A school-supply brand sells construction kits under its own name and has them made under contract. Its customers teach hydraulics to pupils of about ten and up, and want something the class can build, fill with tap water and dig with. The product is a wooden model excavator arm on a fixed base, worked by hand through water-filled syringes. Boom, stick and bucket each need their own control at the rear. Pupils scoop dry cereal or light beads from the table and tip them into a box.

The kit is built on a classroom table without glue, with small screwdrivers only. It needs no battery or mains. Splashes get wiped off, and pupils will push a control hard after it has reached its end. Between lessons the model stands on a shelf with its bucket tucked in.

The maker is a contract toy and model workshop. It has printing, moulding, sawing, routing, laser cutting, turning and wire work in house or nearby, and the usual suppliers of sheet, hardware, tubing and medical disposables.

| Target or limit | Value |
|---|---|
| Volume | 10,000 kits a year |
| Teeth touch the table, ahead of the base | at least 240 mm |
| Bucket empties over a rim of | 250 mm |
| Bucket volume | at least 50 ml |
| Payload at full reach, base not held | 20 g |
| Speed by hand: boom, stick, bucket | 30, 40, 55 degrees/s |
| Thumb force while working | at most 15 N |
| Thumb on a control at the end of its push | 50 N, no damage |
| Empty arm, controls released | stays where it is left |
| Parked size, length x width x height | 420 x 160 x 360 mm |
| Mass, filled | at most 350 g |

# The design

**What the brief asks of the arm**

The payload is only 0.2 N, but it hangs far out on a light model, so tipping matters more than strength. The other hard case is the thumb: 15 N in work, and 50 N against a control that is already home.

**1. Equal 5 ml syringes in three closed circuits**

With equal bores, the ram gives the thumb's force less friction, and moves as far as the thumb does. A larger bore would add water and mass to the arm without adding force to a push. A smaller one has too little margin on the return, which works by suction: a 9 mm bore can pull at most 0.1 MPa x 64 mm² = 6.4 N, and up to 3 N of that may go in piston friction. The 5 ml size has a 12 mm bore and 113 mm², which gives 11.3 N. At 15 N of push the pressure is 1.3 bar.

The scale is 44 mm long. I lay out every joint for 34 to 36 mm of stroke, which leaves room for filling errors.

**2. The boom lifts by a push**

The boom ram stands under the boom, 48 mm ahead of the boom pin. Its lever is 43 to 48 mm over a boom range of 26 to 70 degrees. The payload asks 0.2 N x 395 / 43 = 1.8 N, and with the arm's own weight I estimate 7 N. A ram behind the boom would have to lift by suction. After 3 N of friction it would have 8.3 N, barely more than the load.

| Joint | Range | Torque at 10 N, least lever | Ram force needed (estimate) |
|---|---|---|---|
| Boom | 44° | 0.43 N m | 7 N |
| Stick | 57° | 0.31 N m | 3 N |
| Bucket | 110° | 0.046 N m curled, 0.29 open | 5 N |

**3. A linkage turns the bucket**

A ram straight on a bucket crank would need a radius of 21 mm to make 110 degrees from 34 mm of stroke. Its lever would fall to 12 mm at both ends, giving 11 x 12 / 68 = 1.9 N at the teeth. I use 25 mm rockers and a 47 mm coupler instead. With the bucket open, where digging starts, the lever is 29 mm and the teeth get 4.7 N. The price is a lever of only 4.6 mm when the bucket is curled.

**4. Nested pairs of plates**

Each link is two 3 mm plates with its ram on the centre plane. On a single plate, a plain pinned eye would sit to one side, and every push would twist the arm. The stick is 19 mm wide, the boom 26 and the foot 33, with 0.5 mm of play on each side where they nest.

The boom is 257 mm between pins and the stick 147. If the boom is jammed at 15 N, it sees at most 15 x 48 = 720 N mm. On two plates 15 mm deep with a 4.9 mm slot, that is 3.3 MPa.

**5. Holding a syringe by its nozzle**

Each nozzle, 4.45 mm at its root, is pressed into a 4.3 mm hole. The tube goes on from the far side, and its swollen end acts as a collar. No clip is drawn; whether the barrel stays in under a 14 N pull has to be tested.

The ram plates have tongues of 2.7 x 3 mm, 4.04 mm across the corners, which turn in 4.15 mm holes. On stick and bucket the barrel lies 17 mm off this axis to clear the wood below. The nozzle takes that offset in bending: 11 N x 17 / 8.3 mm³ = 23 MPa. The boom ram has no offset.

Stock plungers end in a thumb pad, which has no eye for a pin. The three ram plungers are therefore moulded in polypropylene and snap into the stock pistons. Two end in an eye, and the bucket's ends in a hook that turns on a bar in the coupler. Spurs on their ribs meet the barrel's flange and end the pull.

**6. Where a hard thumb ends**

Each circuit is filled with its ram fully out and its control home. A further push then stops in the control box and doesn't reach the arm. The control barrel's flange bears on the rear wall and its nose on the front wall.

At 12.5 mm above the deck, 50 N makes 625 N mm. Over the 59 mm between the walls, centre to centre, that lifts the rear one with 11 N. Box and foot have hooked tabs: they drop into the deck and slide 4 mm, so their hold doesn't depend on friction.

**7. A base that doesn't tip**

The skids touch the table up to 111.5 mm ahead of centre, and the full-reach teeth are 316 mm beyond that line. Each millimetre off the front of the sole would cost about 285 / 316 = 0.9 g of payload. The controls sit at the rear, where they also act as ballast. The plywood has a hardwood core, 0.68 g/cm³, for the same reason. I estimate that the model tips at 22 g on the teeth.

**Making the pieces**

- **Wood:** 38 pieces in 24 shapes, all laser-cut from one 3 mm plywood and left bare. A router would leave round corners in the 2.9 mm slots, and the tabs would foul them. Slots are 0.1 mm smaller than their tabs, so the sheet is measured and the cutting programs adjusted for each batch.
- **Moulded:** three ram plungers in polypropylene, and two sizes of soft TPU retainer with a 1.8 mm bore for the 2 mm pins. 10,000 kits a year justify the moulds.
- **Pins:** 2 mm steel wire, nickel-plated, in 2.2 mm holes. Five are 37 mm long and the foot pin is 46.
- **Bought:** six syringes, 4 x 2.5 mm PVC tube, three nylon M3 standoffs with six screws, six 2.2 mm tapping screws, and a slide clamp for the boom's tube. At the fastest bucket speed the water runs at 0.65 m/s in the tube, which costs about 0.15 N in 400 mm.

**Tubes**

The boom's tube goes down through the deck and the cross member, then up under its ram. In front of the control box it carries a slide clamp, which parks on the tube's swollen end. To lock the boom, the clamp is drawn forward and pushed inward, and its 1.2 mm slot shuts the tube, whose two walls measure 1.5 mm together. The stick's runs in a free arc behind the boom. The bucket's runs between the boom plates and over the stick pin, with slack for the lowered boom.

**Order of building**

1. Join cross member, skids and deck, and drive the six tapping screws.
2. Build the control box, drop it in and slide it sideways.
3. Trap the boom ram's plate between the foot cheeks, add the end plates and the ram, and slide the foot in.
4. Close the boom over its spacers, standoffs and ram plate. Fit the stick ram and pin the boom on.
5. Build the stick, fit the bucket ram's barrel, and pin the stick.
6. Hook the bucket plunger on the coupler, build the bucket round it, and pin it. Add the washers and rockers.
7. Fit the controls and thread the slide clamp on the boom's tube. Fill and bleed each tube before its last end goes on.

For service, the tubes pull off in front of the control box and the retainers pull off the pins.

**Check against the brief**

- Volume, 10,000 a year: not shown. It means 380,000 laser-cut pieces, and the cutting time per kit has to be worked out against the workshop's capacity.
- Teeth on the table: met, about 280 mm ahead of the skids. Side plates that ran out as far as the teeth would touch about 2 mm before them. Their front corners therefore end 6 mm behind the tips. The teeth lead from 53°, the steepest that the lip can stand on the table, down to 14°; flatter than that, the bucket rides on its sides.
- Rim of 250 mm: met; the upturned bucket clears about 300 mm.
- Bucket volume: met, about 56 ml when filled level with the hollow edges of the side plates.
- Payload of 20 g: to be tested. The estimated margin is only 2 g. A heap of sand weighs about 90 g and needs a hand on the base. The thumb is not in that sum: its 9 to 13 N slides a model weighing 2.8 N unless fingers brace the box. They can pull on the rear wall, which stands 4.5 mm above the box top; a trial must show whether that is grip enough, and the buyer be asked whether it counts as holding the base.
- Speeds: met on paper, at 25 to 28 mm/s of thumb travel; to be tested by hand.
- Thumb force: 9 to 13 N estimated with friction; to be tested.
- 50 N on a control that is home: to be tested. The nose alone would press the front wall with 3.9 MPa, but the flange shares the load.
- Empty arm stays put: to be tested, and doubtful at long reach while the boom's clamp is open. Friction holds 2 to 6 N and the boom asks up to 5.4, so without the clamp the thumb may have to stay on. The clamp is shut before the thumb lets go; whether the tube keeps its hold on the nozzle when 50 N pushes against a shut clamp has to be tested. Stick and bucket are left to friction, which must be tested too: with their water locked in, a push on the bucket could bend a ram's nozzle.
- Parked size: met, about 380 x 145 x 321 mm.
- Mass: met, about 285 g.
- No glue, small screwdrivers, no electricity: met as drawn, if pupils can press the tight tabs home by hand, which needs a trial.
- Splashes on bare plywood: to be tested.

Two weak spots remain. If the stick or bucket is blocked in mid-travel, a thumb force above about 15 N will bend the ram's nozzle: 15 x 17 / 8.3 = 31 MPa, about the yield of polypropylene. Before release, both ram plates must also grip the barrel's body. And a hard pull past the ram's stop draws a vacuum in the circuit. The control's own stop, now at the 5 ml mark, must move to where the ram's stroke ends.

design.py (build123d, millimetres) builds the pieces and their assembly, and ends with product, the parts list, where each made piece names the folder of its shop programs. Its other words: bodies: what moves as one, the first standing still; joins: how the copies of a body hold; joints: a tree, each at 0 in the pose drawn; stops: copies that meet at the end of a range; loops: pins that close a linkage; couples: gears, screws, belts and cables; cables: drawn only; order: each copy with the way it comes from, and how far; show: about six seconds of the product at work; carries: the load of its use; yearly: how many are made in a year; spec: the ratings, loads, sizes and flows of such a product; turn: leaves its place by turning; drives: what moves each axis; tools: tool points with their payload. Part 1 of 2:

FILE: design.py
"""Hydraulic excavator kit: a three-axis arm of laser-cut plywood, worked by three pairs of water-filled syringes."""
from math import acos, asin, atan2, cos, degrees, radians, sin, sqrt, tan

from build123d import *


# Sheet and fits
T = 3  # plywood
GRIP = 0.1  # a slot is this much smaller than its tab; T is measured, and the programs posted again, for each batch of sheet
LEAD_IN = 0.4  # chamfer on the tabs' corners
SIDE_PLAY = 0.5  # between nested plates
PIN_D, PIN_HOLE = 2, 2.2
PIN_L, FOOT_PIN_L, PIN_CHAMFER = 37, 46, 0.3
TRUNNION, TRUNNION_HOLE = 2.7, 4.15  # a tab that turns in a round hole; its corners, 4.04 across, bed in
TAB = 5  # tabs of spacers and bucket ears
TOE = 4  # foot and box drop into the deck and slide this far, so that their tabs hook under it
M3, M3_HOLE = 3, 3.4
STANDOFF_FLATS, STANDOFF_THREAD, STANDOFF_SCREW_L = 5.5, 9, 10  # nylon standoffs behind the black screws
LUG_L, LUG_R = 15, 2.5  # lugs for the rams on cheek, boom and stick

# Widths over the side plates: the boom lies inside the foot, and the stick inside the boom
BOOM_W = 26
FOOT_W = BOOM_W + 2 * (T + SIDE_PLAY)
STICK_W = BOOM_W - 2 * (T + SIDE_PLAY)
BUCKET_W = 46

# Base
DECK_L, DECK_W, DECK_R = 220, 145, 5
SKID_H, SKID_SPAN = 28, 137
SKID_SOLE, SKID_NOSE_X, SKID_NOSE_R = 223, 108.5, 12
SKID_HOLE_X, SKID_HOLE_Z, SKID_HOLE_D = 104.5, 13.5, 3.2
DECK_Z = SKID_H + T
SPLIT_TAB, SPLIT_TAB_X = 15, 62.5
SLIT_W, SLIT_L = 1.5, 8  # the tapping screw bites in this slit of a split tab
CROSS_TAB = 11
CROSS_H = 25
CROSS_WAY, CROSS_WAY_Z = (24, 10), 15.5  # for the boom tube
DECK_WAY, DECK_WAY_X, DECK_WAY_R = (12, 8), -12, 2
RAM_WAY, RAM_WAY_X = (28, 10), 75  # opening under the boom ram

# Control box
BOX_FRONT_X, BOX_REAR_X = -40, -99
BOX_W, BOX_H, BOX_TOP_H, BOX_R = 118, 29, 23, 1.5
BOX_TAB, BOX_TAB_Y = 11, 46.5
WINDOW = (35, 8.5)
CONTROL_PITCH, CONTROL_H = 33.5, 12.5  # of the syringes; heights are above the deck

# Foot
FOOT_X, FOOT_L, FOOT_H, FOOT_R = 55, 90, 19, 1.5
FOOT_TAB, FOOT_TAB_PITCH = 15, 65  # in the deck
END_PITCH, END_OVER, END_EAR_H = 75, 4, 9
HALVING, END_HOLE_D = 5, 5  # depth of the cross joint, and a hole in each end plate
PIVOT_LUG_L, PIVOT_LUG_OVER, RAM_LUG_OVER = 19, 8.5, 5
BOOM_PIVOT = Vector(32.5, 55.5)  # x, z
BOOM_RAM_PIVOT = Vector(80.5, 54)
STRIP_W = 12

# Boom: x from the foot pin to the stick pin
BOOM_L, LEG_ANGLE = 257, 21.5
BOOM_FOOT_R, BOOM_TIP_R = 7.5, 9
KNEE_OUT, KNEE_OUT_R = Vector(127, 62), 10
KNEE_IN, KNEE_IN_R = Vector(125, 35), 25
LOWER_SPACERS, LOWER_STANDOFF = (26.5, 86.5), 57  # along the leg from the foot pin
UPPER_SPACERS, UPPER_STANDOFF = (50, 121), 85.5  # along the leg from the stick pin
SPACER_DEPTH = 9
BOOM_LUG_PIN = Vector(111.5, 27)
STICK_RAM_PIVOT = Vector(160.5, 50.5)
LUG_OVER = 4.5  # wood beyond a lug's hole centre

# Stick: x from the stick pin to the bucket pin
STICK_L = 147
TAIL_PIN, TAIL_R = Vector(-37, 1.5), 8.5
STICK_BACK, STICK_BELLY = Vector(-23, 12.5), Vector(-10, -15)
STICK_TIP, STICK_TIP_R = Vector(142.5, -0.5), 8.5
STICK_SPACERS = [(18.5, 1.5), (97.5, -0.5)]
STICK_SPARE_HOLE = (49.5, 1)
BUCKET_RAM_PIVOT = Vector(25, 14.5)
ROCKER_PIN = Vector(122.5, 1.5)

# Ram paddles
PADDLE_OFFSET, PADDLE_R, PADDLE_NECK, PADDLE_BLEND = 17, 8.5, 11, 10
PADDLE_BAR = 7  # between the side plates

# Bucket linkage
ROCKER_L, ROCKER_R, ROCKER_END_R, ROCKER_NECK = 25, 6.5, 6, 5.5
COUPLER_L = 47  # between its two pairs of tabs
COUPLER_HEAD, COUPLER_STEP = 11, 3  # its wide end between the rockers, and the slope down to the ears' width
HOOK_BAR, HOOK_WINDOW = 2, (6.5, 4.5)  # a bar between the upper tabs takes the ram's hook

# Bucket: origin at its pin
BUCKET_HEEL, BUCKET_BACK, BUCKET_POINT = Vector(-10.5, 3), Vector(-3, -19.5), Vector(-69, -5)  # the point stays 6 behind the teeth, so that they touch the table first
BUCKET_MOUTH_R = 110
BOWL, BOWL_R = Vector(-36.5, -13), 30
BUCKET_STANDOFF = (-31, -29.5)
SLAT_START = Vector(-15.2, 0.5)  # inner face of the back slat, at the mouth
BACK_SLAT_W, HEEL_SLAT_W, FLOOR_SLAT_W, LIP_W = 20, 21.5, 20, 25
SLAT_RUN = [(BACK_SLAT_W, -73), (HEEL_SLAT_W, -127), (FLOOR_SLAT_W, -173), (FLOOR_SLAT_W, 142), (LIP_W, 107)]
SLAT_TAB, SLAT_GAP = 6, 0.5
TEETH, TOOTH_H, TOOTH_LAND = 8, 4.5, 0.6
EAR_R, EAR_EYE, EAR_EYE_R, EAR_WAIST = 5, Vector(-5, -33), 5.5, Vector(-1.5, -17)

# Retainers: outside diameter, length
RETAINER, FOOT_RETAINER = (5.8, 4), (4.8, 6.5)
RETAINER_BORE = 1.8  # soft, stretched 11% over the pin
RETAINER_DRAFT, RETAINER_LEAD, RETAINER_R = 2, 0.3, 0.5
END_FLOAT = 0.1  # set by pushing the retainers up; it keeps the rockers on the coupler's tabs
WASHERS_W = STICK_W + 2 * T
ROCKERS_W = WASHERS_W + 2 * (END_FLOAT + T)

# 5 ml syringe, nozzle to ISO 80369-7 (6% Luer slip); lengths from the nozzle's root
BARREL_D, BORE, BARREL_L, BARREL_FLOOR, BARREL_HOLE = 13.6, 12, 61, 4, 14
SEAT_D, NOSE_L = 6, 3  # the front is a cone, and only the land round the nozzle bears on the plywood
FLANGE, FLANGE_T = (24, 15.5), 2
LUER_TIP, LUER_L, LUER_CONE, LUER_TAPER, LUER_BORE = 4, 9.5, 7.5, 0.06, 2
LUER_ROOT = LUER_TIP + LUER_TAPER * LUER_CONE
SCALE_L, SCALE_STEPS, TICK_W, TICK_DEPTH, TICK_ARC = 44, 25, 0.3, 0.15, 70
PISTON_L, PISTON_CONE, PISTON_LIP, PISTON_WAIST = 7, 3, 1, 11
STUD_D, STUD_L, BARB_D, BARB_L = 6, 4.5, 7.5, 1.5  # the piston snaps over this head
DISC_D, DISC_CONE, RIB_W, RIB_T, RIB_END_W, RIB_TAPER = 11.8, 0.3, 11.3, 1.2, 6, 12
NOTCH_AT, NOTCH_L, NOTCH_W = 17, 6, 7.5  # from the piston's face; the full ribs ahead of it guide the plunger over its whole stroke
PLUNGER_L, PAD_D, PAD_T = 75, 15, 1.5  # from the piston's face
BEAD_D, BEAD_LAND, BEAD_RAMP = 11.5, 0.5, 1.5  # the barrel's retaining bead
BEAD_AT = BARREL_FLOOR + SCALE_L + PISTON_L + RIB_T  # it catches a control plunger's disc at the 5 ml mark, and a ram's piston

# Ram plungers, moulded to take the syringe's piston
DRAFT, RIB_R = 1, 0.4
SPUR_W, SPUR_L = 13.6, 2  # a spur on each rib meets the barrel's flange at the end of the pull
HUB_D = 5.5  # round the pin; it fills the room between the side plates
HOOK_D, HOOK_BORE, HOOK_W = 8.5, 3.75, 6  # turns on the corners of the coupler's bar, 3.6 across
HOOK_MOUTH, HOOK_LEAN = 2.2, 50  # the bar passes only with the coupler at this angle to the ram; in work it is -39 to 19

# Tubes. Each nozzle is pressed into a hole in the plywood, up to its land. The tube is pushed on from the far side,
# up to the plate, where its swollen end is a collar that keeps the barrel in
TUBE_D, TUBE_BORE, TUBE_END_D, TUBE_END_L = 4, 2.5, 5.45, 11  # the swelling ends this far from the nozzle's root
NOZZLE_HOLE = 4.3  # tight on the root of the nozzle
TUBE_GRIP = 0.3  # a tube's end is stretched 1.5 over the nozzle and drawn this much into it
TUBE_SWAY = (BOOM_W - TUBE_D) / 2 - T - SIDE_PLAY  # the bucket tube lies from side to side in the boom, as slack for lowering it
WATER_D = 1.8
CLIP_L, CLIP_W, CLIP_T, CLIP_R = 24, 12, 2, 3  # slide clamp on the boom tube
CLIP_HOLE, CLIP_GAP, CLIP_SLOT_L = 5.3, 1.2, 14  # the hole parks on the tube's swollen end; the gap shuts two walls of 0.75
CLIP_AT = 9  # its front face, from the nozzle's root

BOOM_ANGLE, STICK_ANGLE, BUCKET_ANGLE = 61, -119.5, 70.5
BOOM_RANGE, STICK_RANGE, BUCKET_RANGE = [-35, 9], [-2, 55], [-5, 105]


def polar(length, angle):
    return Vector(length * cos(radians(angle)), length * sin(radians(angle)))


def heading(v):
    return degrees(atan2(v.Y, v.X))


def turned(v, angle):
    return v.rotate(Axis.Z, angle)


def tangent(point, centre, radius, side):
    """Where a line from point touches a circle; side 1 is anticlockwise from the point."""
    v = point - centre
    return centre + polar(radius, heading(v) + side * degrees(acos(radius / v.length)))


def elbow(a, first, b, second):
    """The joint of two bars from a and b, left of the line a to b."""
    d = (b - a).length
    return a + polar(first, heading(b - a) + degrees(acos((first**2 + d**2 - second**2) / (2 * first * d))))


def at(point, angle=0):
    return Pos(*point) * Rot(0, 0, angle)


def corners(sketch, *points):
    return [sketch.vertices().sort_by_distance(Vector(p))[0] for p in points]


def slot(tab):
    """Size of the slot that grips a tab."""
    return tab - GRIP, T - GRIP


class Tab(BaseSketchObject):
    """A tongue with lead-ins at its corners; it may run through a plate and stand out at both sides."""

    def __init__(self, width, height):
        with BuildSketch() as tongue:
            Rectangle(width, height)
            chamfer(tongue.vertices(), LEAD_IN)
        super().__init__(tongue.sketch)


class HookedTab(BaseSketchObject):
    """A tab under a wall, on the middle of its slot; its toe reaches under the deck toward +x and pinches it."""

    def __init__(self, width):
        with BuildSketch() as hook:
            with Locations((TOE / 2, 0)):
                Rectangle(width - TOE, T, align=(Align.CENTER, Align.MAX))
            with Locations((TOE, GRIP / 2 - T - TOE / 2)):
                Rectangle(width, TOE)
            chamfer(hook.vertices().group_by(Axis.Y)[0] + hook.vertices().group_by(Axis.X)[-1].sort_by(Axis.Y)[-1:], LEAD_IN)
        super().__init__(hook.sketch)


CUT = Mode.SUBTRACT
FROM_BASE = (Align.CENTER, Align.MIN)
UPWARD = (Align.CENTER, Align.CENTER, Align.MIN)
STICK_PIN, BUCKET_PIN = Vector(BOOM_L, 0), Vector(STICK_L, 0)
BOX_X, BOX_GAP = (BOX_FRONT_X + BOX_REAR_X) / 2, BOX_FRONT_X - BOX_REAR_X - T
BOOM_SPACERS = [(polar(s, LEG_ANGLE), 90 + LEG_ANGLE) for s in LOWER_SPACERS] + [(STICK_PIN - polar(s, -LEG_ANGLE), 90 - LEG_ANGLE) for s in UPPER_SPACERS]
BOOM_STANDOFFS = [polar(LOWER_STANDOFF, LEG_ANGLE), STICK_PIN - polar(UPPER_STANDOFF, -LEG_ANGLE)]
EAR_Y = STICK_W / 2 + SIDE_PLAY + T / 2
SLAT_CORNERS = [sum((polar(*run) for run in SLAT_RUN[:k]), SLAT_START) for k in range(len(SLAT_RUN))]
SLATS = [(corner + polar(width / 2, angle) + polar(T / 2, angle + 90), angle) for corner, (width, angle) in zip(SLAT_CORNERS, SLAT_RUN)]


# Base


def make_deck():
    with BuildPart() as deck:
        with BuildSketch():
            RectangleRounded(DECK_L, DECK_W, DECK_R)
            with GridLocations(2 * SPLIT_TAB_X, SKID_SPAN - T, 2, 2):
                Rectangle(*slot(SPLIT_TAB), mode=CUT)
            Rectangle(*slot(CROSS_TAB), rotation=90, mode=CUT)
            with Locations((BOX_X, 0)), GridLocations(BOX_GAP + T, 2 * BOX_TAB_Y, 2, 2):
                Rectangle(*slot(BOX_TAB), rotation=90, mode=CUT)
            with Locations((FOOT_X, 0)), GridLocations(FOOT_TAB_PITCH, FOOT_W - T, 2, 2):
                Rectangle(*slot(FOOT_TAB), mode=CUT)
            with Locations((DECK_WAY_X, 0)):
                RectangleRounded(*DECK_WAY, DECK_WAY_R, mode=CUT)
            with Locations((RAM_WAY_X, 0)):
                SlotOverall(*RAM_WAY, mode=CUT)
        extrude(amount=T)
    return deck.part


def make_skid():
    nose, sole = Vector(SKID_NOSE_X, SKID_H - SKID_NOSE_R), Vector(SKID_SOLE / 2, 0)
    with BuildPart() as skid:
        with BuildSketch():
            with BuildLine():
                rise = Polyline((0, 0), sole, tangent(sole, nose, SKID_NOSE_R, 1))
                RadiusArc(rise @ 1, (SKID_NOSE_X, SKID_H), -SKID_NOSE_R)
                Line((SKID_NOSE_X, SKID_H), (0, SKID_H))
                mirror(about=Plane.YZ)
            make_face()
            with Locations((-SPLIT_TAB_X, SKID_H), (SPLIT_TAB_X, SKID_H)):
                Tab(SPLIT_TAB, 2 * T)
                with Locations((0, T)):
                    SlotOverall(2 * SLIT_L, SLIT_W, rotation=90, mode=CUT)
            with Locations((0, SKID_HOLE_Z)):
                Rectangle(*slot(SPLIT_TAB), rotation=90, mode=CUT)
                with GridLocations(2 * SKID_HOLE_X, 0, 2, 1):
                    Circle(SKID_HOLE_D / 2, mode=CUT)
        extrude(amount=T)
    return skid.part


def make_cross_member():
    with BuildPart() as member:
        with BuildSketch():
            with Locations((0, SKID_H)):
                Rectangle(SKID_SPAN - 2 * T, CROSS_H, align=(Align.CENTER, Align.MAX))
                Tab(CROSS_TAB, 2 * T)
            with Locations((0, SKID_HOLE_Z)):
                Tab(SKID_SPAN, SPLIT_TAB)
                with GridLocations(SKID_SPAN, 0, 2, 1):
                    SlotOverall(2 * SLIT_L, SLIT_W, mode=CUT)
            with Locations((0, CROSS_WAY_Z)):
                SlotOverall(*CROSS_WAY, mode=CUT)
        extrude(amount=T)
    return member.part


# Control box


def box_wall(hole):
    with BuildPart() as wall:
        with BuildSketch() as outline:
            Rectangle(BOX_W, BOX_H, align=FROM_BASE)
            fillet(outline.vertices().group_by(Axis.Y)[-1], BOX_R)
            with GridLocations(2 * BOX_TAB_Y, 0, 2, 1):
                HookedTab(BOX_TAB)
            with Locations((0, BOX_TOP_H)), GridLocations(2 * BOX_TAB_Y, 0, 2, 1):
                Rectangle(*slot(BOX_TAB), mode=CUT)
            with Locations((0, CONTROL_H)), GridLocations(CONTROL_PITCH, 0, 3, 1):
                Circle(hole / 2, mode=CUT)
        extrude(amount=T)
    return wall.part


def make_box_front():
    return box_wall(NOZZLE_HOLE)


def make_box_rear():
    return box_wall(BARREL_HOLE)


def make_box_top():
    with BuildPart() as top:
        with BuildSketch():
            Rectangle(BOX_GAP, BOX_W)
            with GridLocations(0, 2 * BOX_TAB_Y, 1, 2):
                Tab(BOX_GAP + 2 * T, BOX_TAB)
            with GridLocations(0, CONTROL_PITCH, 1, 3):
                Rectangle(*WINDOW, mode=CUT)
        extrude(amount=T)
    return top.part


# Foot


def make_foot_cheek():
    origin = Vector(FOOT_X, DECK_Z)
    pivot, ram = BOOM_PIVOT - origin, BOOM_RAM_PIVOT - origin
    with BuildPart() as cheek:
        with BuildSketch() as outline:
            Rectangle(FOOT_L, FOOT_H, align=FROM_BASE)
            fillet(outline.vertices().group_by(Axis.Y)[-1], FOOT_R)
            for hole, length, over in ((pivot, PIVOT_LUG_L, PIVOT_LUG_OVER), (ram, LUG_L, RAM_LUG_OVER)):
                with Locations(hole + Vector(0, over)):
                    RectangleRounded(length, FOOT_H, LUG_R, align=(Align.CENTER, Align.MAX))
            with GridLocations(FOOT_TAB_PITCH, 0, 2, 1):
                HookedTab(FOOT_TAB)
            with Locations((0, FOOT_H)), GridLocations(END_PITCH, 0, 2, 1):
                Rectangle(T - GRIP, 2 * HALVING, mode=CUT)
            with Locations(pivot):
                Circle(PIN_HOLE / 2, mode=CUT)
            with Locations(ram):
                Circle(TRUNNION_HOLE / 2, mode=CUT)
        extrude(amount=T)
    return cheek.part


def make_foot_end():
    with BuildPart() as end:
        with BuildSketch():
            with Locations((0, FOOT_H - END_EAR_H)):
                RectangleRounded(FOOT_W + 2 * END_OVER, END_EAR_H, FOOT_R, align=FROM_BASE)
            Rectangle(FOOT_W - 2 * T, FOOT_H, align=FROM_BASE)
            with GridLocations(FOOT_W - T, 0, 2, 1):
                Rectangle(T, FOOT_H - HALVING, align=FROM_BASE, mode=CUT)
            with Locations((0, FOOT_H / 2)):
                Circle(END_HOLE_D / 2, mode=CUT)
        extrude(amount=T)
    return end.part


def make_ram_strip():
    with BuildPart() as strip:
        with BuildSketch():
            Rectangle(FOOT_W - 2 * T - SIDE_PLAY, STRIP_W)
            Tab(FOOT_W, TRUNNION)
            Circle(NOZZLE_HOLE / 2, mode=CUT)
        extrude(amount=T)
    return strip.part


# Boom and stick


def make_boom_side():
    foot = Vector(0, 0)
    belly = tangent(KNEE_IN, foot, BOOM_FOOT_R, -1)
    back = tangent(KNEE_OUT, STICK_PIN, BOOM_TIP_R, -1)
    lugs = [at(BOOM_LUG_PIN, heading(KNEE_IN - belly) + 180), at(STICK_RAM_PIVOT, heading(back - KNEE_OUT))]
    with BuildPart() as side:
        with BuildSketch() as outline:
            with BuildLine():
                lower = Polyline(belly, KNEE_IN, tangent(KNEE_IN, STICK_PIN, BOOM_TIP_R, 1))
                upper = Polyline(back, KNEE_OUT, tangent(KNEE_OUT, foot, BOOM_FOOT_R, 1))
                ThreePointArc(lower @ 1, STICK_PIN + Vector(BOOM_TIP_R, 0), back)
                ThreePointArc(upper @ 1, (-BOOM_FOOT_R, 0), belly)
            make_face()
            fillet(corners(outline, KNEE_OUT), KNEE_OUT_R)
            fillet(corners(outline, KNEE_IN), KNEE_IN_R)
            with Locations(*lugs), Locations((0, LUG_OVER - LUG_L / 2)):
                RectangleRounded(LUG_L, LUG_L, LUG_R)
            with Locations(foot, STICK_PIN, BOOM_LUG_PIN):
                Circle(PIN_HOLE / 2, mode=CUT)
            with Locations(STICK_RAM_PIVOT):
                Circle(TRUNNION_HOLE / 2, mode=CUT)
            with Locations(*BOOM_STANDOFFS):
                Circle(M3_HOLE / 2, mode=CUT)
            with Locations(*[at(*spacer) for spacer in BOOM_SPACERS]):
                Rectangle(*slot(TAB), mode=CUT)
        extrude(amount=T)
    return side.part


def make_stick_side():
    with BuildPart() as side:
        with BuildSketch():
            with BuildLine():
                belly = Polyline(tangent(STICK_BELLY, TAIL_PIN, TAIL_R, -1), STICK_BELLY, tangent(STICK_BELLY, STICK_TIP, STICK_TIP_R, 1))
                back = Polyline(tangent(STICK_BACK, STICK_TIP, STICK_TIP_R, -1), STICK_BACK, tangent(STICK_BACK, TAIL_PIN, TAIL_R, 1))
                ThreePointArc(belly @ 1, STICK_TIP + Vector(STICK_TIP_R, 0), back @ 0)
                ThreePointArc(back @ 1, TAIL_PIN - Vector(TAIL_R, 0), belly @ 0)
            make_face()
            with Locations(at(BUCKET_RAM_PIVOT, heading(back @ 0 - STICK_BACK))), Locations((0, LUG_OVER - LUG_L / 2)):
                RectangleRounded(LUG_L, LUG_L, LUG_R)
            with Locations((0, 0), TAIL_PIN, ROCKER_PIN, BUCKET_PIN, STICK_SPARE_HOLE):
                Circle(PIN_HOLE / 2, mode=CUT)
            with Locations(BUCKET_RAM_PIVOT):
                Circle(TRUNNION_HOLE / 2, mode=CUT)
            with Locations(*STICK_SPACERS):
                Rectangle(*slot(TAB), rotation=90, mode=CUT)
        extrude(amount=T)
    return side.part


def spacer(width):
    with BuildPart() as plate:
        with BuildSketch():
            Rectangle(width - 2 * T, SPACER_DEPTH)
            Tab(width, TAB)
        extrude(amount=T)
    return plate.part


def make_boom_spacer():
    return spacer(BOOM_W)


def make_stick_spacer():
    return spacer(STICK_W)


def paddle(width):
    """Rocks between two side plates and carries a ram by its nozzle, which bends under the offset: under 10 MPa in work, 23 at the peak force."""
    with BuildPart() as plate:
        with BuildSketch() as outline:
            Rectangle(width - 2 * T - SIDE_PLAY, PADDLE_BAR)
            Tab(width, TRUNNION)
            Rectangle(PADDLE_NECK, PADDLE_OFFSET, align=FROM_BASE)
            with Locations((0, PADDLE_OFFSET)):
                Circle(PADDLE_R)
                Circle(NOZZLE_HOLE / 2, mode=CUT)
            fillet(corners(outline, *[(side * PADDLE_NECK / 2, PADDLE_OFFSET - PADDLE_R) for side in (-1, 1)]), PADDLE_BLEND)
        extrude(amount=T)
    return plate.part


def make_boom_paddle():
    return paddle(BOOM_W)


def make_stick_paddle():
    return paddle(STICK_W)


# Bucket and its linkage


def make_rocker():
    with BuildPart() as rocker:
        with BuildSketch():
            Rectangle(ROCKER_L, ROCKER_NECK, align=(Align.MIN, Align.CENTER))
            Circle(ROCKER_R)
            Circle(PIN_HOLE / 2, mode=CUT)
            with Locations((ROCKER_L, 0)):
                Circle(ROCKER_END_R)
                Circle(TRUNNION_HOLE / 2, mode=CUT)
        extrude(amount=T)
    return rocker.part


def make_rocker_washer():
    with BuildPart() as washer:
        with BuildSketch():
            Circle(ROCKER_R)
            Circle(PIN_HOLE / 2, mode=CUT)
        extrude(amount=T)
    return washer.part


def make_coupler():
    head, shank, end = (WASHERS_W - SIDE_PLAY) / 2, (BOOM_W - 2 * T - SIDE_PLAY) / 2, TRUNNION / 2
    with BuildPart() as coupler:
        with BuildSketch():
            with BuildLine():
                Polyline((0, -end), (head, -end), (head, COUPLER_HEAD), (shank, COUPLER_HEAD + COUPLER_STEP), (shank, COUPLER_L + end), (0, COUPLER_L + end))
                mirror(about=Plane.YZ)
            make_face()
            Tab(ROCKERS_W, TRUNNION)
            with Locations((0, COUPLER_L)):
                Tab(BOOM_W, TRUNNION)
            with GridLocations(0, HOOK_BAR + HOOK_WINDOW[1], 1, 2):
                Rectangle(*HOOK_WINDOW, mode=CUT)
        extrude(amount=T)
    return coupler.part


def make_bucket_side():
    with BuildPart() as side:
        with BuildSketch():
            with BuildLine():
                back = Polyline(BUCKET_HEEL, BUCKET_BACK, tangent(BUCKET_BACK, BOWL, BOWL_R, -1))
                front = Line(tangent(BUCKET_POINT, BOWL, BOWL_R, 1), BUCKET_POINT)
                ThreePointArc(back @ 1, BOWL - Vector(0, BOWL_R), front @ 0)
                RadiusArc(BUCKET_POINT, BUCKET_HEEL, -BUCKET_MOUTH_R)
            make_face()
            with Locations(*[at(*slat) for slat in SLATS]):
                Rectangle(*slot(SLAT_TAB), mode=CUT)
            with Locations(BUCKET_STANDOFF):
                Circle(M3_HOLE / 2, mode=CUT)
        extrude(amount=T)
    return side.part


def slat(width, for_ears=False):
    with BuildPart() as plate:
        with BuildSketch():
            Rectangle(BUCKET_W - 2 * T, width - SLAT_GAP)
            Tab(BUCKET_W, SLAT_TAB)
            if for_ears:
                with GridLocations(2 * EAR_Y, 0, 2, 1):
                    Rectangle(*slot(TAB), rotation=90, mode=CUT)
        extrude(amount=T)
    return plate.part


def make_back_slat():
    return slat(BACK_SLAT_W, for_ears=True)


def make_heel_slat():
    return slat(HEEL_SLAT_W, for_ears=True)


def make_floor_slat():
    return slat(FLOOR_SLAT_W)


def make_bucket_lip():
    pitch = (BUCKET_W - 2 * T) / TEETH
    with BuildPart() as lip:
        with BuildSketch():
            Rectangle(BUCKET_W - 2 * T, LIP_W - SLAT_GAP)
            Tab(BUCKET_W, SLAT_TAB)
            with Locations((0, (LIP_W - SLAT_GAP) / 2)), GridLocations(pitch, 0, TEETH, 1):
                Polygon((-pitch / 2, 0), (pitch / 2, 0), (TOOTH_LAND / 2, TOOTH_H), (-TOOTH_LAND / 2, TOOTH_H), align=None)
        extrude(amount=T)
    return lip.part


def make_bucket_ear():
    pin = Vector(0, 0)
    (back, back_angle), (heel, heel_angle) = SLATS[:2]
    back_face, heel_face = back + polar(T / 2, back_angle + 90), heel + polar(T / 2, heel_angle + 90)
    top, toe = back_face - polar(BACK_SLAT_W / 2, back_angle), heel_face + polar(HEEL_SLAT_W / 4, heel_angle)
    bend = SLAT_CORNERS[1] + polar(T / cos(radians(back_angle - heel_angle) / 2), (back_angle + heel_angle) / 2 + 90)
    with BuildPart() as ear:
        with BuildSketch():
            with BuildLine():
                seat = Polyline(tangent(top, pin, EAR_R, -1), top, bend, toe, tangent(toe, EAR_EYE, EAR_EYE_R, 1))
                waist = Polyline(tangent(EAR_WAIST, EAR_EYE, EAR_EYE_R, -1), EAR_WAIST, tangent(EAR_WAIST, pin, EAR_R, 1))
                ThreePointArc(seat @ 1, EAR_EYE + polar(EAR_EYE_R, -45), waist @ 0)
                ThreePointArc(waist @ 1, polar(EAR_R, 45), seat @ 0)
            make_face()
            with Locations(*[at(*slat) for slat in SLATS[:2]]), Locations((0, T / 2)):
                Tab(TAB, 2 * T)
            Circle(PIN_HOLE / 2, mode=CUT)
            with Locations(EAR_EYE):
                Circle(TRUNNION_HOLE / 2, mode=CUT)
        extrude(amount=T)
    return ear.part


# Pins and retainers


def pivot_pin(length):
    with BuildPart() as pin:
        Cylinder(PIN_D / 2, length)
        chamfer(pin.edges().filter_by(GeomType.CIRCLE), PIN_CHAMFER)
    return pin.part


def make_pivot_pin():
    return pivot_pin(PIN_L)


def make_foot_pin():
    return pivot_pin(FOOT_PIN_L)


def sleeve(diameter, length):
    with BuildPart() as ring:
        with BuildSketch():
            Circle(diameter / 2)
        extrude(amount=length, taper=RETAINER_DRAFT)
        fillet(ring.edges().sort_by(Axis.Z)[-1], RETAINER_R)
        Hole(RETAINER_BORE / 2)
        chamfer(ring.edges().group_by(Axis.Z)[0].sort_by(SortBy.RADIUS)[0], RETAINER_LEAD)
    return ring.part


def make_retainer():
    return sleeve(*RETAINER)


def make_foot_retainer():
    return sleeve(*FOOT_RETAINER)


# Plungers: z from the piston's face, x across the arm and along the mould's pull


def stem(length, disc, spur_at=None):
    """The head for the piston, the disc behind it, and crossed ribs that run in the bore."""
    nose, back, r, out = PISTON_L - STUD_L, PISTON_L + RIB_T, RIB_W / 2, SPUR_W / 2
    neck, thin = nose + BARB_L, RIB_T / 2 - BORE * tan(radians(DRAFT))
    spur = [(r, spur_at), (out, spur_at), (out, spur_at + SPUR_L)] if spur_at else []
    with BuildPart() as ribs:
        with BuildSketch() as cross:
            Rectangle(RIB_T, 2 * BORE)
            Polygon((-BORE, -thin), (0, -RIB_T / 2), (BORE, -thin), (BORE, thin), (0, RIB_T / 2), (-BORE, thin), align=None)
            fillet(cross.vertices().sort_by_distance((0, 0, 0))[:4], RIB_R)
        extrude(amount=length)
        with BuildSketch(Plane.XZ):
            with BuildLine():
                Polyline((0, neck), (STUD_D / 2, neck), (STUD_D / 2, PISTON_L), (r, back), (r, NOTCH_AT - NOTCH_L / 2), (NOTCH_W / 2, NOTCH_AT),
                         (r, NOTCH_AT + NOTCH_L / 2), *spur, (r, length - RIB_TAPER), (RIB_END_W / 2, length), (0, length), close=True)
            make_face()
        revolve(axis=Axis.Z, mode=Mode.INTERSECT)
        with BuildSketch(Plane.XZ):
            Polygon((0, nose), (STUD_D / 2, nose + DISC_CONE), (BARB_D / 2, neck), (0, neck + DISC_CONE), align=None)
            Polygon((0, PISTON_L - DISC_CONE), (disc / 2, PISTON_L), (disc / 2, back), (0, back + DISC_CONE), align=None)
        revolve(axis=Axis.Z)
    return ribs.part


def ram_stem(k, eye_d, bore):
    """The stem of ram k, which ends in the wall of its eye."""
    return stem(EYES[k] - (eye_d + bore) / 4, RIB_W, BARREL_L - RAM_FILLS[k] - STROKES[k][0])


def pinned_plunger(k, width):
    half = (width - 2 * T - SIDE_PLAY) / 2
    with BuildPart() as rod:
        add(ram_stem(k, HUB_D, PIN_HOLE))
        with BuildSketch(Plane.YZ), Locations((0, EYES[k])):
            Circle(HUB_D / 2)
            Circle(PIN_HOLE / 2, mode=CUT)
        extrude(amount=half, both=True, taper=DRAFT)
    return rod.part


def make_boom_plunger():
    return pinned_plunger(0, BOOM_W)


def make_stick_plunger():
    return pinned_plunger(1, STICK_W)


def make_bucket_plunger():
    """Hooks over the coupler's bar like a bayonet. A push bears on closed wall."""
    with BuildPart() as rod:
        add(ram_stem(2, HOOK_D, HOOK_BORE))
        with BuildSketch(Plane.YZ), Locations((0, EYES[2])):
            Circle(HOOK_D / 2)
        extrude(amount=HOOK_W / 2, both=True, taper=DRAFT)
        with BuildSketch(Plane.YZ), Locations(at((0, EYES[2]), 180 - HOOK_LEAN)):
            Circle(HOOK_BORE / 2)
            Rectangle(HOOK_D, HOOK_MOUTH, align=(Align.MIN, Align.CENTER))
            with Locations((HOOK_D / 2, 0)):
                Rectangle(HOOK_MOUTH, HOOK_MOUTH, rotation=45)
        extrude(amount=HOOK_W, both=True, mode=CUT)
    return rod.part


# Bought parts


def make_control_plunger():
    with BuildPart() as plunger:
        add(stem(PLUNGER_L - PAD_T, DISC_D))
        with Locations((0, 0, PLUNGER_L - PAD_T)):
            Cylinder(PAD_D / 2, PAD_T, align=UPWARD)
    return plunger.part


def make_barrel():
    r, bore = BARREL_D / 2, BORE / 2
    with BuildPart() as barrel:
        with BuildSketch(Plane.XZ):
            with BuildLine():
                Polyline((LUER_BORE / 2, -LUER_L), (LUER_TIP / 2, -LUER_L), (LUER_ROOT / 2, LUER_CONE - LUER_L), (LUER_ROOT / 2, 0),
                         (SEAT_D / 2, 0), (r, NOSE_L), (r, BARREL_L), (bore, BARREL_L),
                         (bore, BEAD_AT + BEAD_LAND + BEAD_RAMP), (BEAD_D / 2, BEAD_AT + BEAD_LAND), (BEAD_D / 2, BEAD_AT), (bore, BEAD_AT),
                         (bore, BARREL_FLOOR), (LUER_BORE / 2, BARREL_FLOOR - PISTON_CONE), close=True)
            make_face()
        revolve(axis=Axis.Z)
        with BuildSketch(Plane.XY.offset(BARREL_L)):
            SlotOverall(*FLANGE)
            Circle(bore, mode=CUT)
        extrude(amount=-FLANGE_T)
        for arc, steps in ((TICK_ARC, range(0, SCALE_STEPS + 1, 5)), (TICK_ARC / 2, [k for k in range(SCALE_STEPS) if k % 5])):
            with BuildSketch(Plane.XZ.rotated((0, 0, 90 + TICK_ARC / 2 - arc))):
                with Locations(*[(r, BARREL_FLOOR + k * SCALE_L / SCALE_STEPS) for k in steps]):
                    Rectangle(2 * TICK_DEPTH, TICK_W)
            revolve(axis=Axis.Z, revolution_arc=arc, mode=CUT)
    return barrel.part


def make_piston():
    r, socket, pitch = BORE / 2, PISTON_L - STUD_L, (PISTON_L - PISTON_LIP) / 2
    lips = [point for z in (0, pitch) for point in ((r, z), (r, z + PISTON_LIP), (PISTON_WAIST / 2, z + (pitch + PISTON_LIP) / 2))]
    with BuildPart() as piston:
        with BuildSketch(Plane.XZ):
            with BuildLine():
                Polyline((0, -PISTON_CONE), *lips, (r, PISTON_L - PISTON_LIP), (r, PISTON_L), (STUD_D / 2, PISTON_L - DISC_CONE / 2),
                         (STUD_D / 2, socket + BARB_L), (BARB_D / 2, socket + BARB_L), (STUD_D / 2, socket + DISC_CONE), (0, socket), close=True)
            make_face()
        revolve(axis=Axis.Z)
    return piston.part


def make_tube_end():
    """The end of a tube, stretched over as much of the nozzle as stands out of the plywood."""
    tip = (LUER_TIP - TUBE_GRIP) / 2
    mouth = tip + LUER_TAPER * (LUER_L - T) / 2
    with BuildPart() as end:
        with BuildSketch(Plane.XZ):
            with BuildLine():
                Polyline((mouth, -T), (tip, -LUER_L), (TUBE_BORE / 2, -LUER_L - 1), (TUBE_BORE / 2, -TUBE_END_L),
                         (TUBE_D / 2, -TUBE_END_L), (TUBE_END_D / 2, -LUER_L), (TUBE_END_D / 2, -T), close=True)
            make_face()
        revolve(axis=Axis.Z)
    return end.part


def make_tube_clip():
    """A slide clamp; pushed across the tube, it pinches it in the narrow end of its slot."""
    with BuildPart() as clip:
        with BuildSketch():
            with Locations(((CLIP_L - CLIP_W) / 2, 0)):
                RectangleRounded(CLIP_L, CLIP_W, CLIP_R)
            Circle(CLIP_HOLE / 2, mode=CUT)
            Polygon((0, -CLIP_HOLE / 2), (2 * CLIP_HOLE, 0), (0, CLIP_HOLE / 2), align=None, mode=CUT)
            Rectangle(CLIP_SLOT_L, CLIP_GAP, align=(Align.MIN, Align.CENTER), mode=CUT)
        extrude(amount=CLIP_T)
    return clip.part


def standoff(length):
    with BuildPart() as post:
        with BuildSketch():
            RegularPolygon(STANDOFF_FLATS / 2, 6, major_radius=False)
        extrude(amount=length / 2, both=True)
        with Locations(Pos(0, 0, length / 2), Pos(0, 0, -length / 2) * Rot(180, 0, 0)):
            Hole(M3 / 2, STANDOFF_THREAD)
    return post.part


def make_boom_standoff():
    return standoff(BOOM_W - 2 * T)


def make_bucket_standoff():
    return standoff(BUCKET_W - 2 * T)


def pan_screw(d, length, tip_d, tip_l, head_d, head_h, crown_d):
    with BuildPart() as screw:
        with BuildSketch(Plane.XZ):
            with BuildLine():
                body = Polyline((crown_d / 2, head_h), (0, head_h), (0, -length), (tip_d / 2, -length), (d / 2, tip_l - length), (d / 2, 0), (head_d / 2, 0), (head_d / 2, head_h / 2))
                TangentArc(body @ 1, body @ 0, tangent=(0, 1))
            make_face()
        revolve(axis=Axis.Z)
        with BuildSketch(Plane.XY.offset(head_h)):
            Rectangle(d, d / 4)
            Rectangle(d / 4, d)
        extrude(amount=-head_h / 2, mode=CUT)
    return screw.part


def make_base_screw():
    return pan_screw(2.2, 6.5, 0.4, 1.8, 4.2, 1.8, 2.8)  # ISO 7049, 2.2 x 6.5


def make_standoff_screw():
    return pan_screw(M3, STANDOFF_SCREW_L, 2.3, 0.4, 5.6, 2.4, 3.2)  # ISO 7045


# Frames of the links: x along the link, z across the arm toward -y
SIDE_VIEW = Location(Plane.XZ)
BOOM = SIDE_VIEW * at(BOOM_PIVOT, BOOM_ANGLE)
STICK = BOOM * at(STICK_PIN, STICK_ANGLE)
BUCKET = STICK * at(BUCKET_PIN, BUCKET_ANGLE)


def aim(pivot, pin, offset=0):
    """A ram's angle and length from its plate's pivot to a pin; its axis lies offset from that pivot."""
    v = pin - pivot
    return heading(v) - degrees(asin(offset / v.length)), sqrt(v.length**2 - offset**2)


def rocker_end(swing=0):
    return elbow(ROCKER_PIN, ROCKER_L, BUCKET_PIN + turned(EAR_EYE, BUCKET_ANGLE + swing), COUPLER_L)


def boom_ram(swing=0):
    return aim(BOOM_RAM_PIVOT, BOOM_PIVOT + turned(BOOM_LUG_PIN, BOOM_ANGLE + swing))


def stick_ram(swing=0):
    return aim(STICK_RAM_PIVOT, STICK_PIN + turned(TAIL_PIN, STICK_ANGLE + swing), PADDLE_OFFSET)


def bucket_ram(swing=0):
    return aim(BUCKET_RAM_PIVOT, rocker_end(swing), PADDLE_OFFSET)


def stroke(ram, swing):
    """Travel of a ram over a joint's range, least first."""
    return sorted(round(ram(angle)[1] - ram()[1], 1) for angle in swing)


def least_lever(ram, swing):
    """The shortest arm on which a ram works over its joint's range."""
    return min(abs(ram(angle + 0.5)[1] - ram(angle - 0.5)[1]) / radians(1) for angle in range(swing[0], swing[1] + 1))


RAM_RANGES = [(boom_ram, BOOM_RANGE), (stick_ram, STICK_RANGE), (bucket_ram, BUCKET_RANGE)]
STROKES = [stroke(*axis) for axis in RAM_RANGES]
COUPLER_ANGLE = heading(BUCKET_PIN + turned(EAR_EYE, BUCKET_ANGLE) - rocker_end())
ROCKER = STICK * at(ROCKER_PIN, heading(rocker_end() - ROCKER_PIN))
COUPLER = STICK * at(rocker_end(), COUPLER_ANGLE)
BOOM_RAM = SIDE_VIEW * at(BOOM_RAM_PIVOT, boom_ram()[0])
STICK_RAM = BOOM * at(STICK_RAM_PIVOT, stick_ram()[0])
BUCKET_RAM = STICK * at(BUCKET_RAM_PIVOT, bucket_ram()[0])

# Syringes, z along the barrel from the nozzle's root: the boom, stick and bucket rams, then their controls
ALONG_X = Rot(0, 90, 0)
RAMS = [BOOM_RAM * Pos(T / 2, 0) * ALONG_X, STICK_RAM * Pos(T / 2, PADDLE_OFFSET) * ALONG_X, BUCKET_RAM * Pos(T / 2, PADDLE_OFFSET) * ALONG_X]
CONTROLS = [Location(Plane((BOX_FRONT_X - T / 2, k * CONTROL_PITCH, DECK_Z + CONTROL_H), x_dir=(0, -1, 0), z_dir=(-1, 0, 0))) for k in (1, 0, -1)]
RAM_FILLS = [BEAD_AT - PISTON_L - out for _, out in STROKES]
FILLS = RAM_FILLS + [BARREL_FLOOR + out for _, out in STROKES]
EYES = [ram()[1] - T / 2 - fill for (ram, _), fill in zip(RAM_RANGES, RAM_FILLS)]
BARRELS = [ram * Rot(0, 0, spin) for ram, spin in zip(RAMS, (0, 90, -45))] + CONTROLS
PISTONS = [syringe * Pos(0, 0, fill) for syringe, fill in zip(RAMS + CONTROLS, FILLS)]

# Short pins with the width that each holds together: stick, bucket, boom ram, stick ram, rockers
PINS = [(STICK, BOOM_W), (BUCKET, BOOM_W), (BOOM * at(BOOM_LUG_PIN), BOOM_W), (STICK * at(TAIL_PIN), STICK_W), (ROCKER, ROCKERS_W)]


def pair(frame, width):
    """Two side plates, width over both: the right one (-y), then the left."""
    return [frame * Pos(0, 0, width / 2 - T), frame * Pos(0, 0, -width / 2)]


def faces(frame, width):
    """Two places width apart, facing outward: right, then left."""
    return [frame * Pos(0, 0, width / 2), frame * Pos(0, 0, -width / 2) * Rot(180, 0, 0)]


def across(frame, point=(0, 0), angle=90):
    """A plate that runs across the arm, with its y at that angle in the frame."""
    return frame * Location(Plane(Vector(point), x_dir=(0, 0, 1), z_dir=polar(1, angle + 90))) * Pos(0, 0, -T / 2)

if __name__ == "__main__":
    skid, cheek, foot_end = make_skid(), make_foot_cheek(), make_foot_end()
    boom_side, boom_spacer, boom_standoff = make_boom_side(), make_boom_spacer(), make_boom_standoff()
    stick_side, stick_spacer, rocker, rocker_washer = make_stick_side(), make_stick_spacer(), make_rocker(), make_rocker_washer()
    bucket_side, bucket_ear, floor_slat = make_bucket_side(), make_bucket_ear(), make_floor_slat()
    pin, retainer, foot_retainer = make_pivot_pin(), make_retainer(), make_foot_retainer()
    barrel, piston, tube_end, control_plunger = make_barrel(), make_piston(), make_tube_end(), make_control_plunger()
    base_screw, standoff_screw = make_base_screw(), make_standoff_screw()
    assembly = Compound(children=[
        Pos(0, 0, SKID_H) * make_deck(),  # Deck-1
        *[place * skid for place in pair(SIDE_VIEW, SKID_SPAN)],  # Skid
        across(SIDE_VIEW) * make_cross_member(),  # Cross member-1
        *[place * base_screw for place in faces(SIDE_VIEW * Pos(0, SKID_HOLE_Z), SKID_SPAN)],  # Base screw
        *[Pos(i * SPLIT_TAB_X, k * (SKID_SPAN - T) / 2, DECK_Z) * base_screw for k in (-1, 1) for i in (-1, 1)],  # Base screw
        across(SIDE_VIEW, (BOX_FRONT_X, DECK_Z)) * make_box_front(),  # Box front-1
        across(SIDE_VIEW, (BOX_REAR_X, DECK_Z)) * make_box_rear(),  # Box rear-1
        Pos(BOX_X, 0, DECK_Z + BOX_TOP_H - T / 2) * make_box_top(),  # Box top-1
        *[place * cheek for place in pair(SIDE_VIEW * Pos(FOOT_X, DECK_Z), FOOT_W)],  # Foot cheek
        *[across(SIDE_VIEW, (FOOT_X + i * END_PITCH / 2, DECK_Z)) * foot_end for i in (-1, 1)],  # Foot end
        across(BOOM_RAM) * make_ram_strip(),  # Ram strip-1
        *[place * boom_side for place in pair(BOOM, BOOM_W)],  # Boom side
        *[across(BOOM, *place) * boom_spacer for place in BOOM_SPACERS],  # Boom spacer
        *[BOOM * at(place) * boom_standoff for place in BOOM_STANDOFFS],  # Boom standoff
        *[place * standoff_screw for post in BOOM_STANDOFFS for place in faces(BOOM * at(post), BOOM_W)],  # Standoff screw
        across(STICK_RAM) * make_boom_paddle(),  # Boom paddle-1
        *[place * stick_side for place in pair(STICK, STICK_W)],  # Stick side
        *[across(STICK, place) * stick_spacer for place in STICK_SPACERS],  # Stick spacer
        across(BUCKET_RAM) * make_stick_paddle(),  # Stick paddle-1
        *[place * rocker_washer for place in pair(ROCKER, WASHERS_W)],  # Rocker washer
        *[place * rocker for place in pair(ROCKER, ROCKERS_W)],  # Rocker
        across(COUPLER, angle=0) * make_coupler(),  # Coupler-1
        *[place * bucket_side for place in pair(BUCKET, BUCKET_W)],  # Bucket side
        *[place * bucket_ear for place in pair(BUCKET, BOOM_W)],  # Bucket ear
        across(BUCKET, *SLATS[0]) * make_back_slat(),  # Back slat-1
        across(BUCKET, *SLATS[1]) * make_heel_slat(),  # Heel slat-1
        *[across(BUCKET, *place) * floor_slat for place in SLATS[2:4]],  # Floor slat
        across(BUCKET, *SLATS[4]) * make_bucket_lip(),  # Bucket lip-1
        BUCKET * at(BUCKET_STANDOFF) * make_bucket_standoff(),  # Bucket standoff-1
        *[place * standoff_screw for place in faces(BUCKET * at(BUCKET_STANDOFF), BUCKET_W)],  # Standoff screw
        BOOM * make_foot_pin(),  # Foot pin-1
        *[place * foot_retainer for place in faces(BOOM, FOOT_W + 2 * END_FLOAT)],  # Foot retainer
        *[frame * pin for frame, _ in PINS],  # Pivot pin
        *[place * retainer for frame, width in PINS for place in faces(frame, width + 2 * END_FLOAT)],  # Retainer
        *[place * barrel for place in BARRELS],  # Barrel
        *[place * piston for place in PISTONS],  # Piston
        *[place * tube_end for place in BARRELS],  # Tube end
        CONTROLS[0] * Pos(0, 0, -CLIP_AT) * Rot(0, 0, 180) * make_tube_clip(),  # Tube clip-1
        PISTONS[0] * make_boom_plunger(),  # Boom plunger-1
        PISTONS[1] * make_stick_plunger(),  # Stick plunger-1
        PISTONS[2] * make_bucket_plunger(),  # Bucket plunger-1
        *[place * control_plunger for place in PISTONS[3:]],  # Control plunger
    ])


def spot(frame, *point):
    return [round(v, 4) for v in (frame * Pos(*point)).position]


def way(frame, *direction):
    return [round(v, 6) for v in ((frame * Pos(*direction)).position - frame.position).normalized()]


def copies(name, *numbers):
    return [f"{name}-{n}" for n in numbers]


def pin_set(n):
    return [f"Pivot pin-{n}", *copies("Retainer", 2 * n - 1, 2 * n)]


def pressed(these, those):
    return [[a, b, "press"] for a in these for b in those]


def hinge(name, on, frame, **more):
    return {"name": name, "type": "hinge", "on": on, "moves": name, "at": spot(frame, 0, 0), "axis": RIGHT, **more}


def slide(name, on, frame, travel, **more):
    return {"name": name, "type": "slide", "on": on, "moves": name, "at": spot(frame, 0, 0), "axis": way(frame, 0, 0, 1), "range": travel, **more}


def put(names, side=None, travel=20):
    step = {"put": names if isinstance(names, list) else [names]}
    return step | {"from": side, "travel": travel} if side else step


def along(n, sense=1):
    return way(BARRELS[n - 1], 0, 0, sense)


def fit_syringe(n, *more):
    return [put([f"Barrel-{n}", f"Piston-{n}", *more], along(n), 80 if more else 15), put(f"Tube end-{n}", along(n, -1), 8)]


def hook_in(group, slide):
    return {"put": [group], "path": [[-TOE * v for v in slide], [0, 0, 20]]}


def fit_pin(pin, right, left):
    return [put(pin, RIGHT, 50), put(right, RIGHT, 12), put(left, LEFT, 12)]


def nozzle(body, n, sense):
    return [body, spot(BARRELS[n - 1], 0, 0, -TUBE_END_L), way(BARRELS[n - 1], 0, 0, sense)]


def piston_face(body, n, sense):
    return [body, spot(PISTONS[n - 1], 0, 0, -PISTON_CONE), way(PISTONS[n - 1], 0, 0, sense)]


def torque(k, newtons):
    return round(newtons * least_lever(*RAM_RANGES[k]) / 1000, 3)


def via(body, frame, point, direction):
    return [body, spot(frame, *point), way(frame, *direction)]


RIGHT, LEFT, UP, WORLD = [0, -1, 0], [0, 1, 0], [0, 0, 1], Location()
AXES = ["boom", "stick", "bucket"]
RAM_PLATES = ["Ram strip-1", "Boom paddle-1", "Stick paddle-1"]
RAM_PLUNGERS = ["Boom plunger", "Stick plunger", "Bucket plunger"]
STEMS = [*[f"{name}-1" for name in RAM_PLUNGERS], *copies("Control plunger", 1, 2, 3)]
SKIDS, CHEEKS, WALLS = copies("Skid", 1, 2), copies("Foot cheek", 1, 2), ["Box front-1", "Box rear-1"]
BOOM_SIDES, STICK_SIDES, BUCKET_SIDES, EARS = (copies(name, 1, 2) for name in ("Boom side", "Stick side", "Bucket side", "Bucket ear"))
SLAT_COPIES = ["Back slat-1", "Heel slat-1", *copies("Floor slat", 1, 2), "Bucket lip-1"]
PLYWOOD = ["Deck", "Skid", "Cross member", "Box front", "Box rear", "Box top", "Foot cheek", "Foot end", "Ram strip", "Boom side", "Boom spacer", "Boom paddle",
           "Stick side", "Stick spacer", "Stick paddle", "Rocker washer", "Rocker", "Coupler", "Bucket side", "Bucket ear", "Back slat", "Heel slat", "Floor slat", "Bucket lip"]
SYRINGE = "5 ml Luer slip syringe, as a hydraulic cylinder"
PAYLOAD_KG = 0.02
RATED_N, PUSH_N, SUCTION_N = 10, 15, 11  # at a ram
PEAK_BAR = 1.3  # 15 N on the 12 mm bore
THUMB_N = 50  # on a control plunger that is home
PULL_N = SUCTION_N + 3  # on a control barrel, with its piston's friction
TOOTH_TIP = SLATS[4][0] + polar(LIP_W / 2 + TOOTH_H, SLATS[4][1])
ROUTES = [
    [nozzle("base", 4, -1),
     via("base", WORLD, (-21, 30, 43.5), (1, -0.85, 0)),
     via("base", WORLD, (-15, 18.5, 42.5), (0.2, -1, -0.2)),
     via("base", WORLD, (DECK_WAY_X, 0, SKID_H + T / 2), (0.2, -0.55, -0.85)),
     via("base", WORLD, (0, -6, CROSS_WAY_Z), (1, -0.15, -0.6)),
     via("base", WORLD, (28, -4, 7), (1, 0.15, -0.1)),
     via("base", WORLD, (54, 0, 8), (1, 0.05, 0.25)),
     nozzle("boom ram", 1, 1)],
    [nozzle("base", 5, -1),
     via("base", WORLD, (-3, 11, 43), (1, 0.7, 0)),
     via("base", WORLD, (20, 27, 56), (1, 0.15, 1.1)),
     via("boom", BOOM, (28, 15, -24), (1, 0.35, 0.15)),
     via("boom", BOOM, (70, 41, -18), (1, 0.85, 0.15)),
     via("boom", BOOM, (110, 70, -8), (1, 0.4, 0.25)),
     nozzle("stick ram", 2, 1)],
    [nozzle("base", 6, -1),
     via("base", WORLD, (2, -24, 51), (1, 0.35, 0.55)),
     via("base", WORLD, (19, -15, 75), (0.35, 0.25, 1)),
     via("boom", BOOM, (56, 40, 6), (1, 0.45, -0.2)),
     via("boom", BOOM, (92, 44, 0), (1, -0.15, 0)),
     via("boom", BOOM, (125, 44, TUBE_SWAY), (1, -0.3, 0)),
     via("boom", BOOM, (165, 24, -TUBE_SWAY), (1, -0.35, 0)),
     via("boom", BOOM, (207, 10.5, TUBE_SWAY), (1, -0.3, 0)),
     via("stick", STICK, (-6, 0), (0.25, 1)),
     via("stick", STICK, (-0.5, 17), (0.3, 1)),
     via("stick", STICK, (6, 29), (1, 0.85)),
     nozzle("bucket ram", 3, 1)],
]


def nylon_standoff(length):
    return {"bought": f"nylon hexagon standoff M3 x {length}, female both ends", "material": "PA6", "finish": "white plastic",
            "threads": [{"male": False, "d": M3, "pitch": 0.5, "from": [0, 0, end * length / 2], "to": [0, 0, end * (length / 2 - STANDOFF_THREAD)]} for end in (1, -1)]}


product = {
    "name": "Hydraulic excavator kit",
    "yearly": 10000,
    "pieces": {
        # Basswood-faced plywood on a hardwood core, 0.68 g/cm3, left bare
        **{name: {"folder": name.lower().replace(" ", "_"), "material": "plywood", "finish": "plywood"} for name in PLYWOOD},
        "Pivot pin": {"folder": "pivot_pin", "material": "steel C45", "finish": "nickel steel"},
        "Foot pin": {"folder": "foot_pin", "material": "steel C45", "finish": "nickel steel"},
        "Retainer": {"folder": "retainer", "material": "TPU", "finish": "white plastic"},
        "Foot retainer": {"folder": "foot_retainer", "material": "TPU", "finish": "#d0202c plastic"},
        "Base screw": {"bought": "TAPPING 2.2x6.5", "finish": "zinc steel"},
        "Standoff screw": {"bought": f"ISO7045 M3x{STANDOFF_SCREW_L}", "finish": "blackened steel"},
        "Boom standoff": nylon_standoff(BOOM_W - 2 * T),
        "Bucket standoff": nylon_standoff(BUCKET_W - 2 * T),
        "Barrel": {"bought": SYRINGE, "material": "PP", "finish": "clear"},
        "Piston": {"bought": SYRINGE, "material": "rubber EPDM", "finish": "black rubber"},
        "Control plunger": {"bought": SYRINGE, "material": "PP", "finish": "#f2f2f2 plastic"},
        **{name: {"folder": name.lower().replace(" ", "_"), "material": "PP", "finish": "#f2f2f2 plastic"} for name in RAM_PLUNGERS},
        "Tube end": {"bought": "soft PVC tube 4 x 2.5", "material": "TPE", "finish": "clear"},
        "Tube clip": {"bought": "slide clamp for 4 mm tube", "material": "PP", "finish": "white plastic"},
    },
    # A pin is free in both links and held by its retainers; it is counted with one of them
    "bodies": {
        "base": ["Deck-1"],
        "boom": [*BOOM_SIDES, *copies("Boom spacer", 1, 2, 3, 4), *copies("Boom standoff", 1, 2), *copies("Standoff screw", 1, 2, 3, 4), *pin_set(1), *pin_set(3)],
        "stick": [*STICK_SIDES, *copies("Stick spacer", 1, 2), *copies("Rocker washer", 1, 2), *pin_set(4), *pin_set(5)],
        "bucket": [*BUCKET_SIDES, *EARS, *SLAT_COPIES, "Bucket standoff-1", *copies("Standoff screw", 5, 6), *pin_set(2)],
        "right rocker": ["Rocker-1"],
        "left rocker": ["Rocker-2"],
        "coupler": ["Coupler-1"],
        **{f"{axis} ram": [RAM_PLATES[k], f"Barrel-{k + 1}", f"Tube end-{k + 1}"] for k, axis in enumerate(AXES)},
        **{f"{axis} rod": [STEMS[k], f"Piston-{k + 1}"] for k, axis in enumerate(AXES)},
        **{f"{axis} control": [STEMS[k + 3], f"Piston-{k + 4}"] for k, axis in enumerate(AXES)},
    },
    "joins": [
        *pressed(["Deck-1"], [*SKIDS, "Cross member-1", *WALLS, *CHEEKS]),
        *pressed(["Cross member-1"], SKIDS),
        *pressed(["Box top-1"], WALLS),
        *pressed(copies("Foot end", 1, 2), CHEEKS),
        *pressed(copies("Boom spacer", 1, 2, 3, 4), BOOM_SIDES),
        *pressed(copies("Stick spacer", 1, 2), STICK_SIDES),
        *pressed(SLAT_COPIES, BUCKET_SIDES),
        *pressed(EARS, SLAT_COPIES[:2]),
        *pressed(["Foot pin-1"], copies("Foot retainer", 1, 2)),
        *[join for n in range(1, 6) for join in pressed(pin_set(n)[:1], pin_set(n)[1:])],
        *[join for n, plate in enumerate(RAM_PLATES + 3 * ["Box front-1"], 1) for join in pressed([f"Barrel-{n}"], [plate, f"Tube end-{n}"])],
        *[[STEMS[k], f"Piston-{k + 1}", "snap"] for k in range(3)],
        *pressed(["Tube clip-1"], ["Tube end-4"]),
    ],
    "joints": [
        hinge("boom", "base", BOOM, range=BOOM_RANGE),
        hinge("stick", "boom", STICK, range=STICK_RANGE),
        hinge("bucket", "stick", BUCKET, range=BUCKET_RANGE),
        hinge("right rocker", "stick", ROCKER),
        hinge("left rocker", "stick", ROCKER),
        hinge("coupler", "bucket", BUCKET * at(EAR_EYE)),
        hinge("boom ram", "base", BOOM_RAM),
        hinge("stick ram", "boom", STICK_RAM),
        hinge("bucket ram", "stick", BUCKET_RAM),
        *[slide(f"{axis} rod", f"{axis} ram", PISTONS[k], STROKES[k]) for k, axis in enumerate(AXES)],
        *[slide(f"{axis} control", "base", PISTONS[k + 3], [-STROKES[k][1], -STROKES[k][0]]) for k, axis in enumerate(AXES)],
    ],
    "stops": [
        *[{"joint": f"{axis} control", "at": -STROKES[k][1], "between": [f"Piston-{k + 4}", f"Barrel-{k + 4}"]} for k, axis in enumerate(AXES)],
        *[{"joint": f"{axis} rod", "at": end, "between": [copy, f"Barrel-{k + 1}"]} for k, axis in enumerate(AXES) for end, copy in zip(STROKES[k], (STEMS[k], f"Piston-{k + 1}"))],
    ],
    "loops": [
        {"between": ["boom rod", "boom"], "at": spot(BOOM, *BOOM_LUG_PIN), "axis": RIGHT},
        {"between": ["stick rod", "stick"], "at": spot(STICK, *TAIL_PIN), "axis": RIGHT},
        *[{"between": [body, "coupler"], "at": spot(COUPLER, 0, 0), "axis": RIGHT} for body in ("right rocker", "left rocker", "bucket rod")],
    ],
    # Equal bores: a control plunger goes in as far as its ram comes out.
    "couples": [{"follows": f"{axis} control", "drive": f"{axis} rod", "ratio": -1, "cable": True} for k, axis in enumerate(AXES)],
    # Rated on each ram's least lever: 43 mm at the boom, 31 at the stick, and 4.6 at the curled bucket (29 when it is open).
    # The boom lifts by a push; stick and bucket also work by suction, which sets their peak. The payload asks 7, 3 and 5 N at most.
    # The hand on the control is the source. Let go, two pistons' friction (2 to 6 N) holds the pose: the empty boom asks 2 to 5.4 N,
    # so at long reach its tube is clamped before the thumb lets go
    "drives": [
        {"joint": axis, "by": [f"Barrel-{k + 1}", f"Piston-{k + 1}"], "rated": torque(k, RATED_N), "peak": torque(k, peak), "speed": speed}
        for k, (axis, peak, speed) in enumerate(zip(AXES, (PUSH_N, SUCTION_N, SUCTION_N), (30, 40, 55)))
    ],
    "carries": [{"on": copies("Floor slat", 1, 2), "newtons": round(9.81 * PAYLOAD_KG, 1)}],
    "tools": [{"on": "Bucket lip-1", "at": spot(BUCKET, *TOOTH_TIP), "payload_kg": PAYLOAD_KG}],
    # There are no electrics. The supply is the hand, and each circuit is closed and full of water, 0.9 bar at 10 N:
    #   boom:   Barrel-4 (left)   through the deck and the cross member to Barrel-1
    #   stick:  Barrel-5 (middle) in a free arc behind the boom to Barrel-2
    #   bucket: Barrel-6 (right)  inside the boom and over the stick pin to Barrel-3
    "cables": [
        *[{"d": TUBE_D, "finish": "clear", "through": route} for route in ROUTES],
        *[{"d": WATER_D, "finish": "clear", "through": [piston_face(f"{axis} control", k + 4, -1), *ROUTES[k], piston_face(f"{axis} rod", k + 1, 1)]} for k, axis in enumerate(AXES)],
    ],
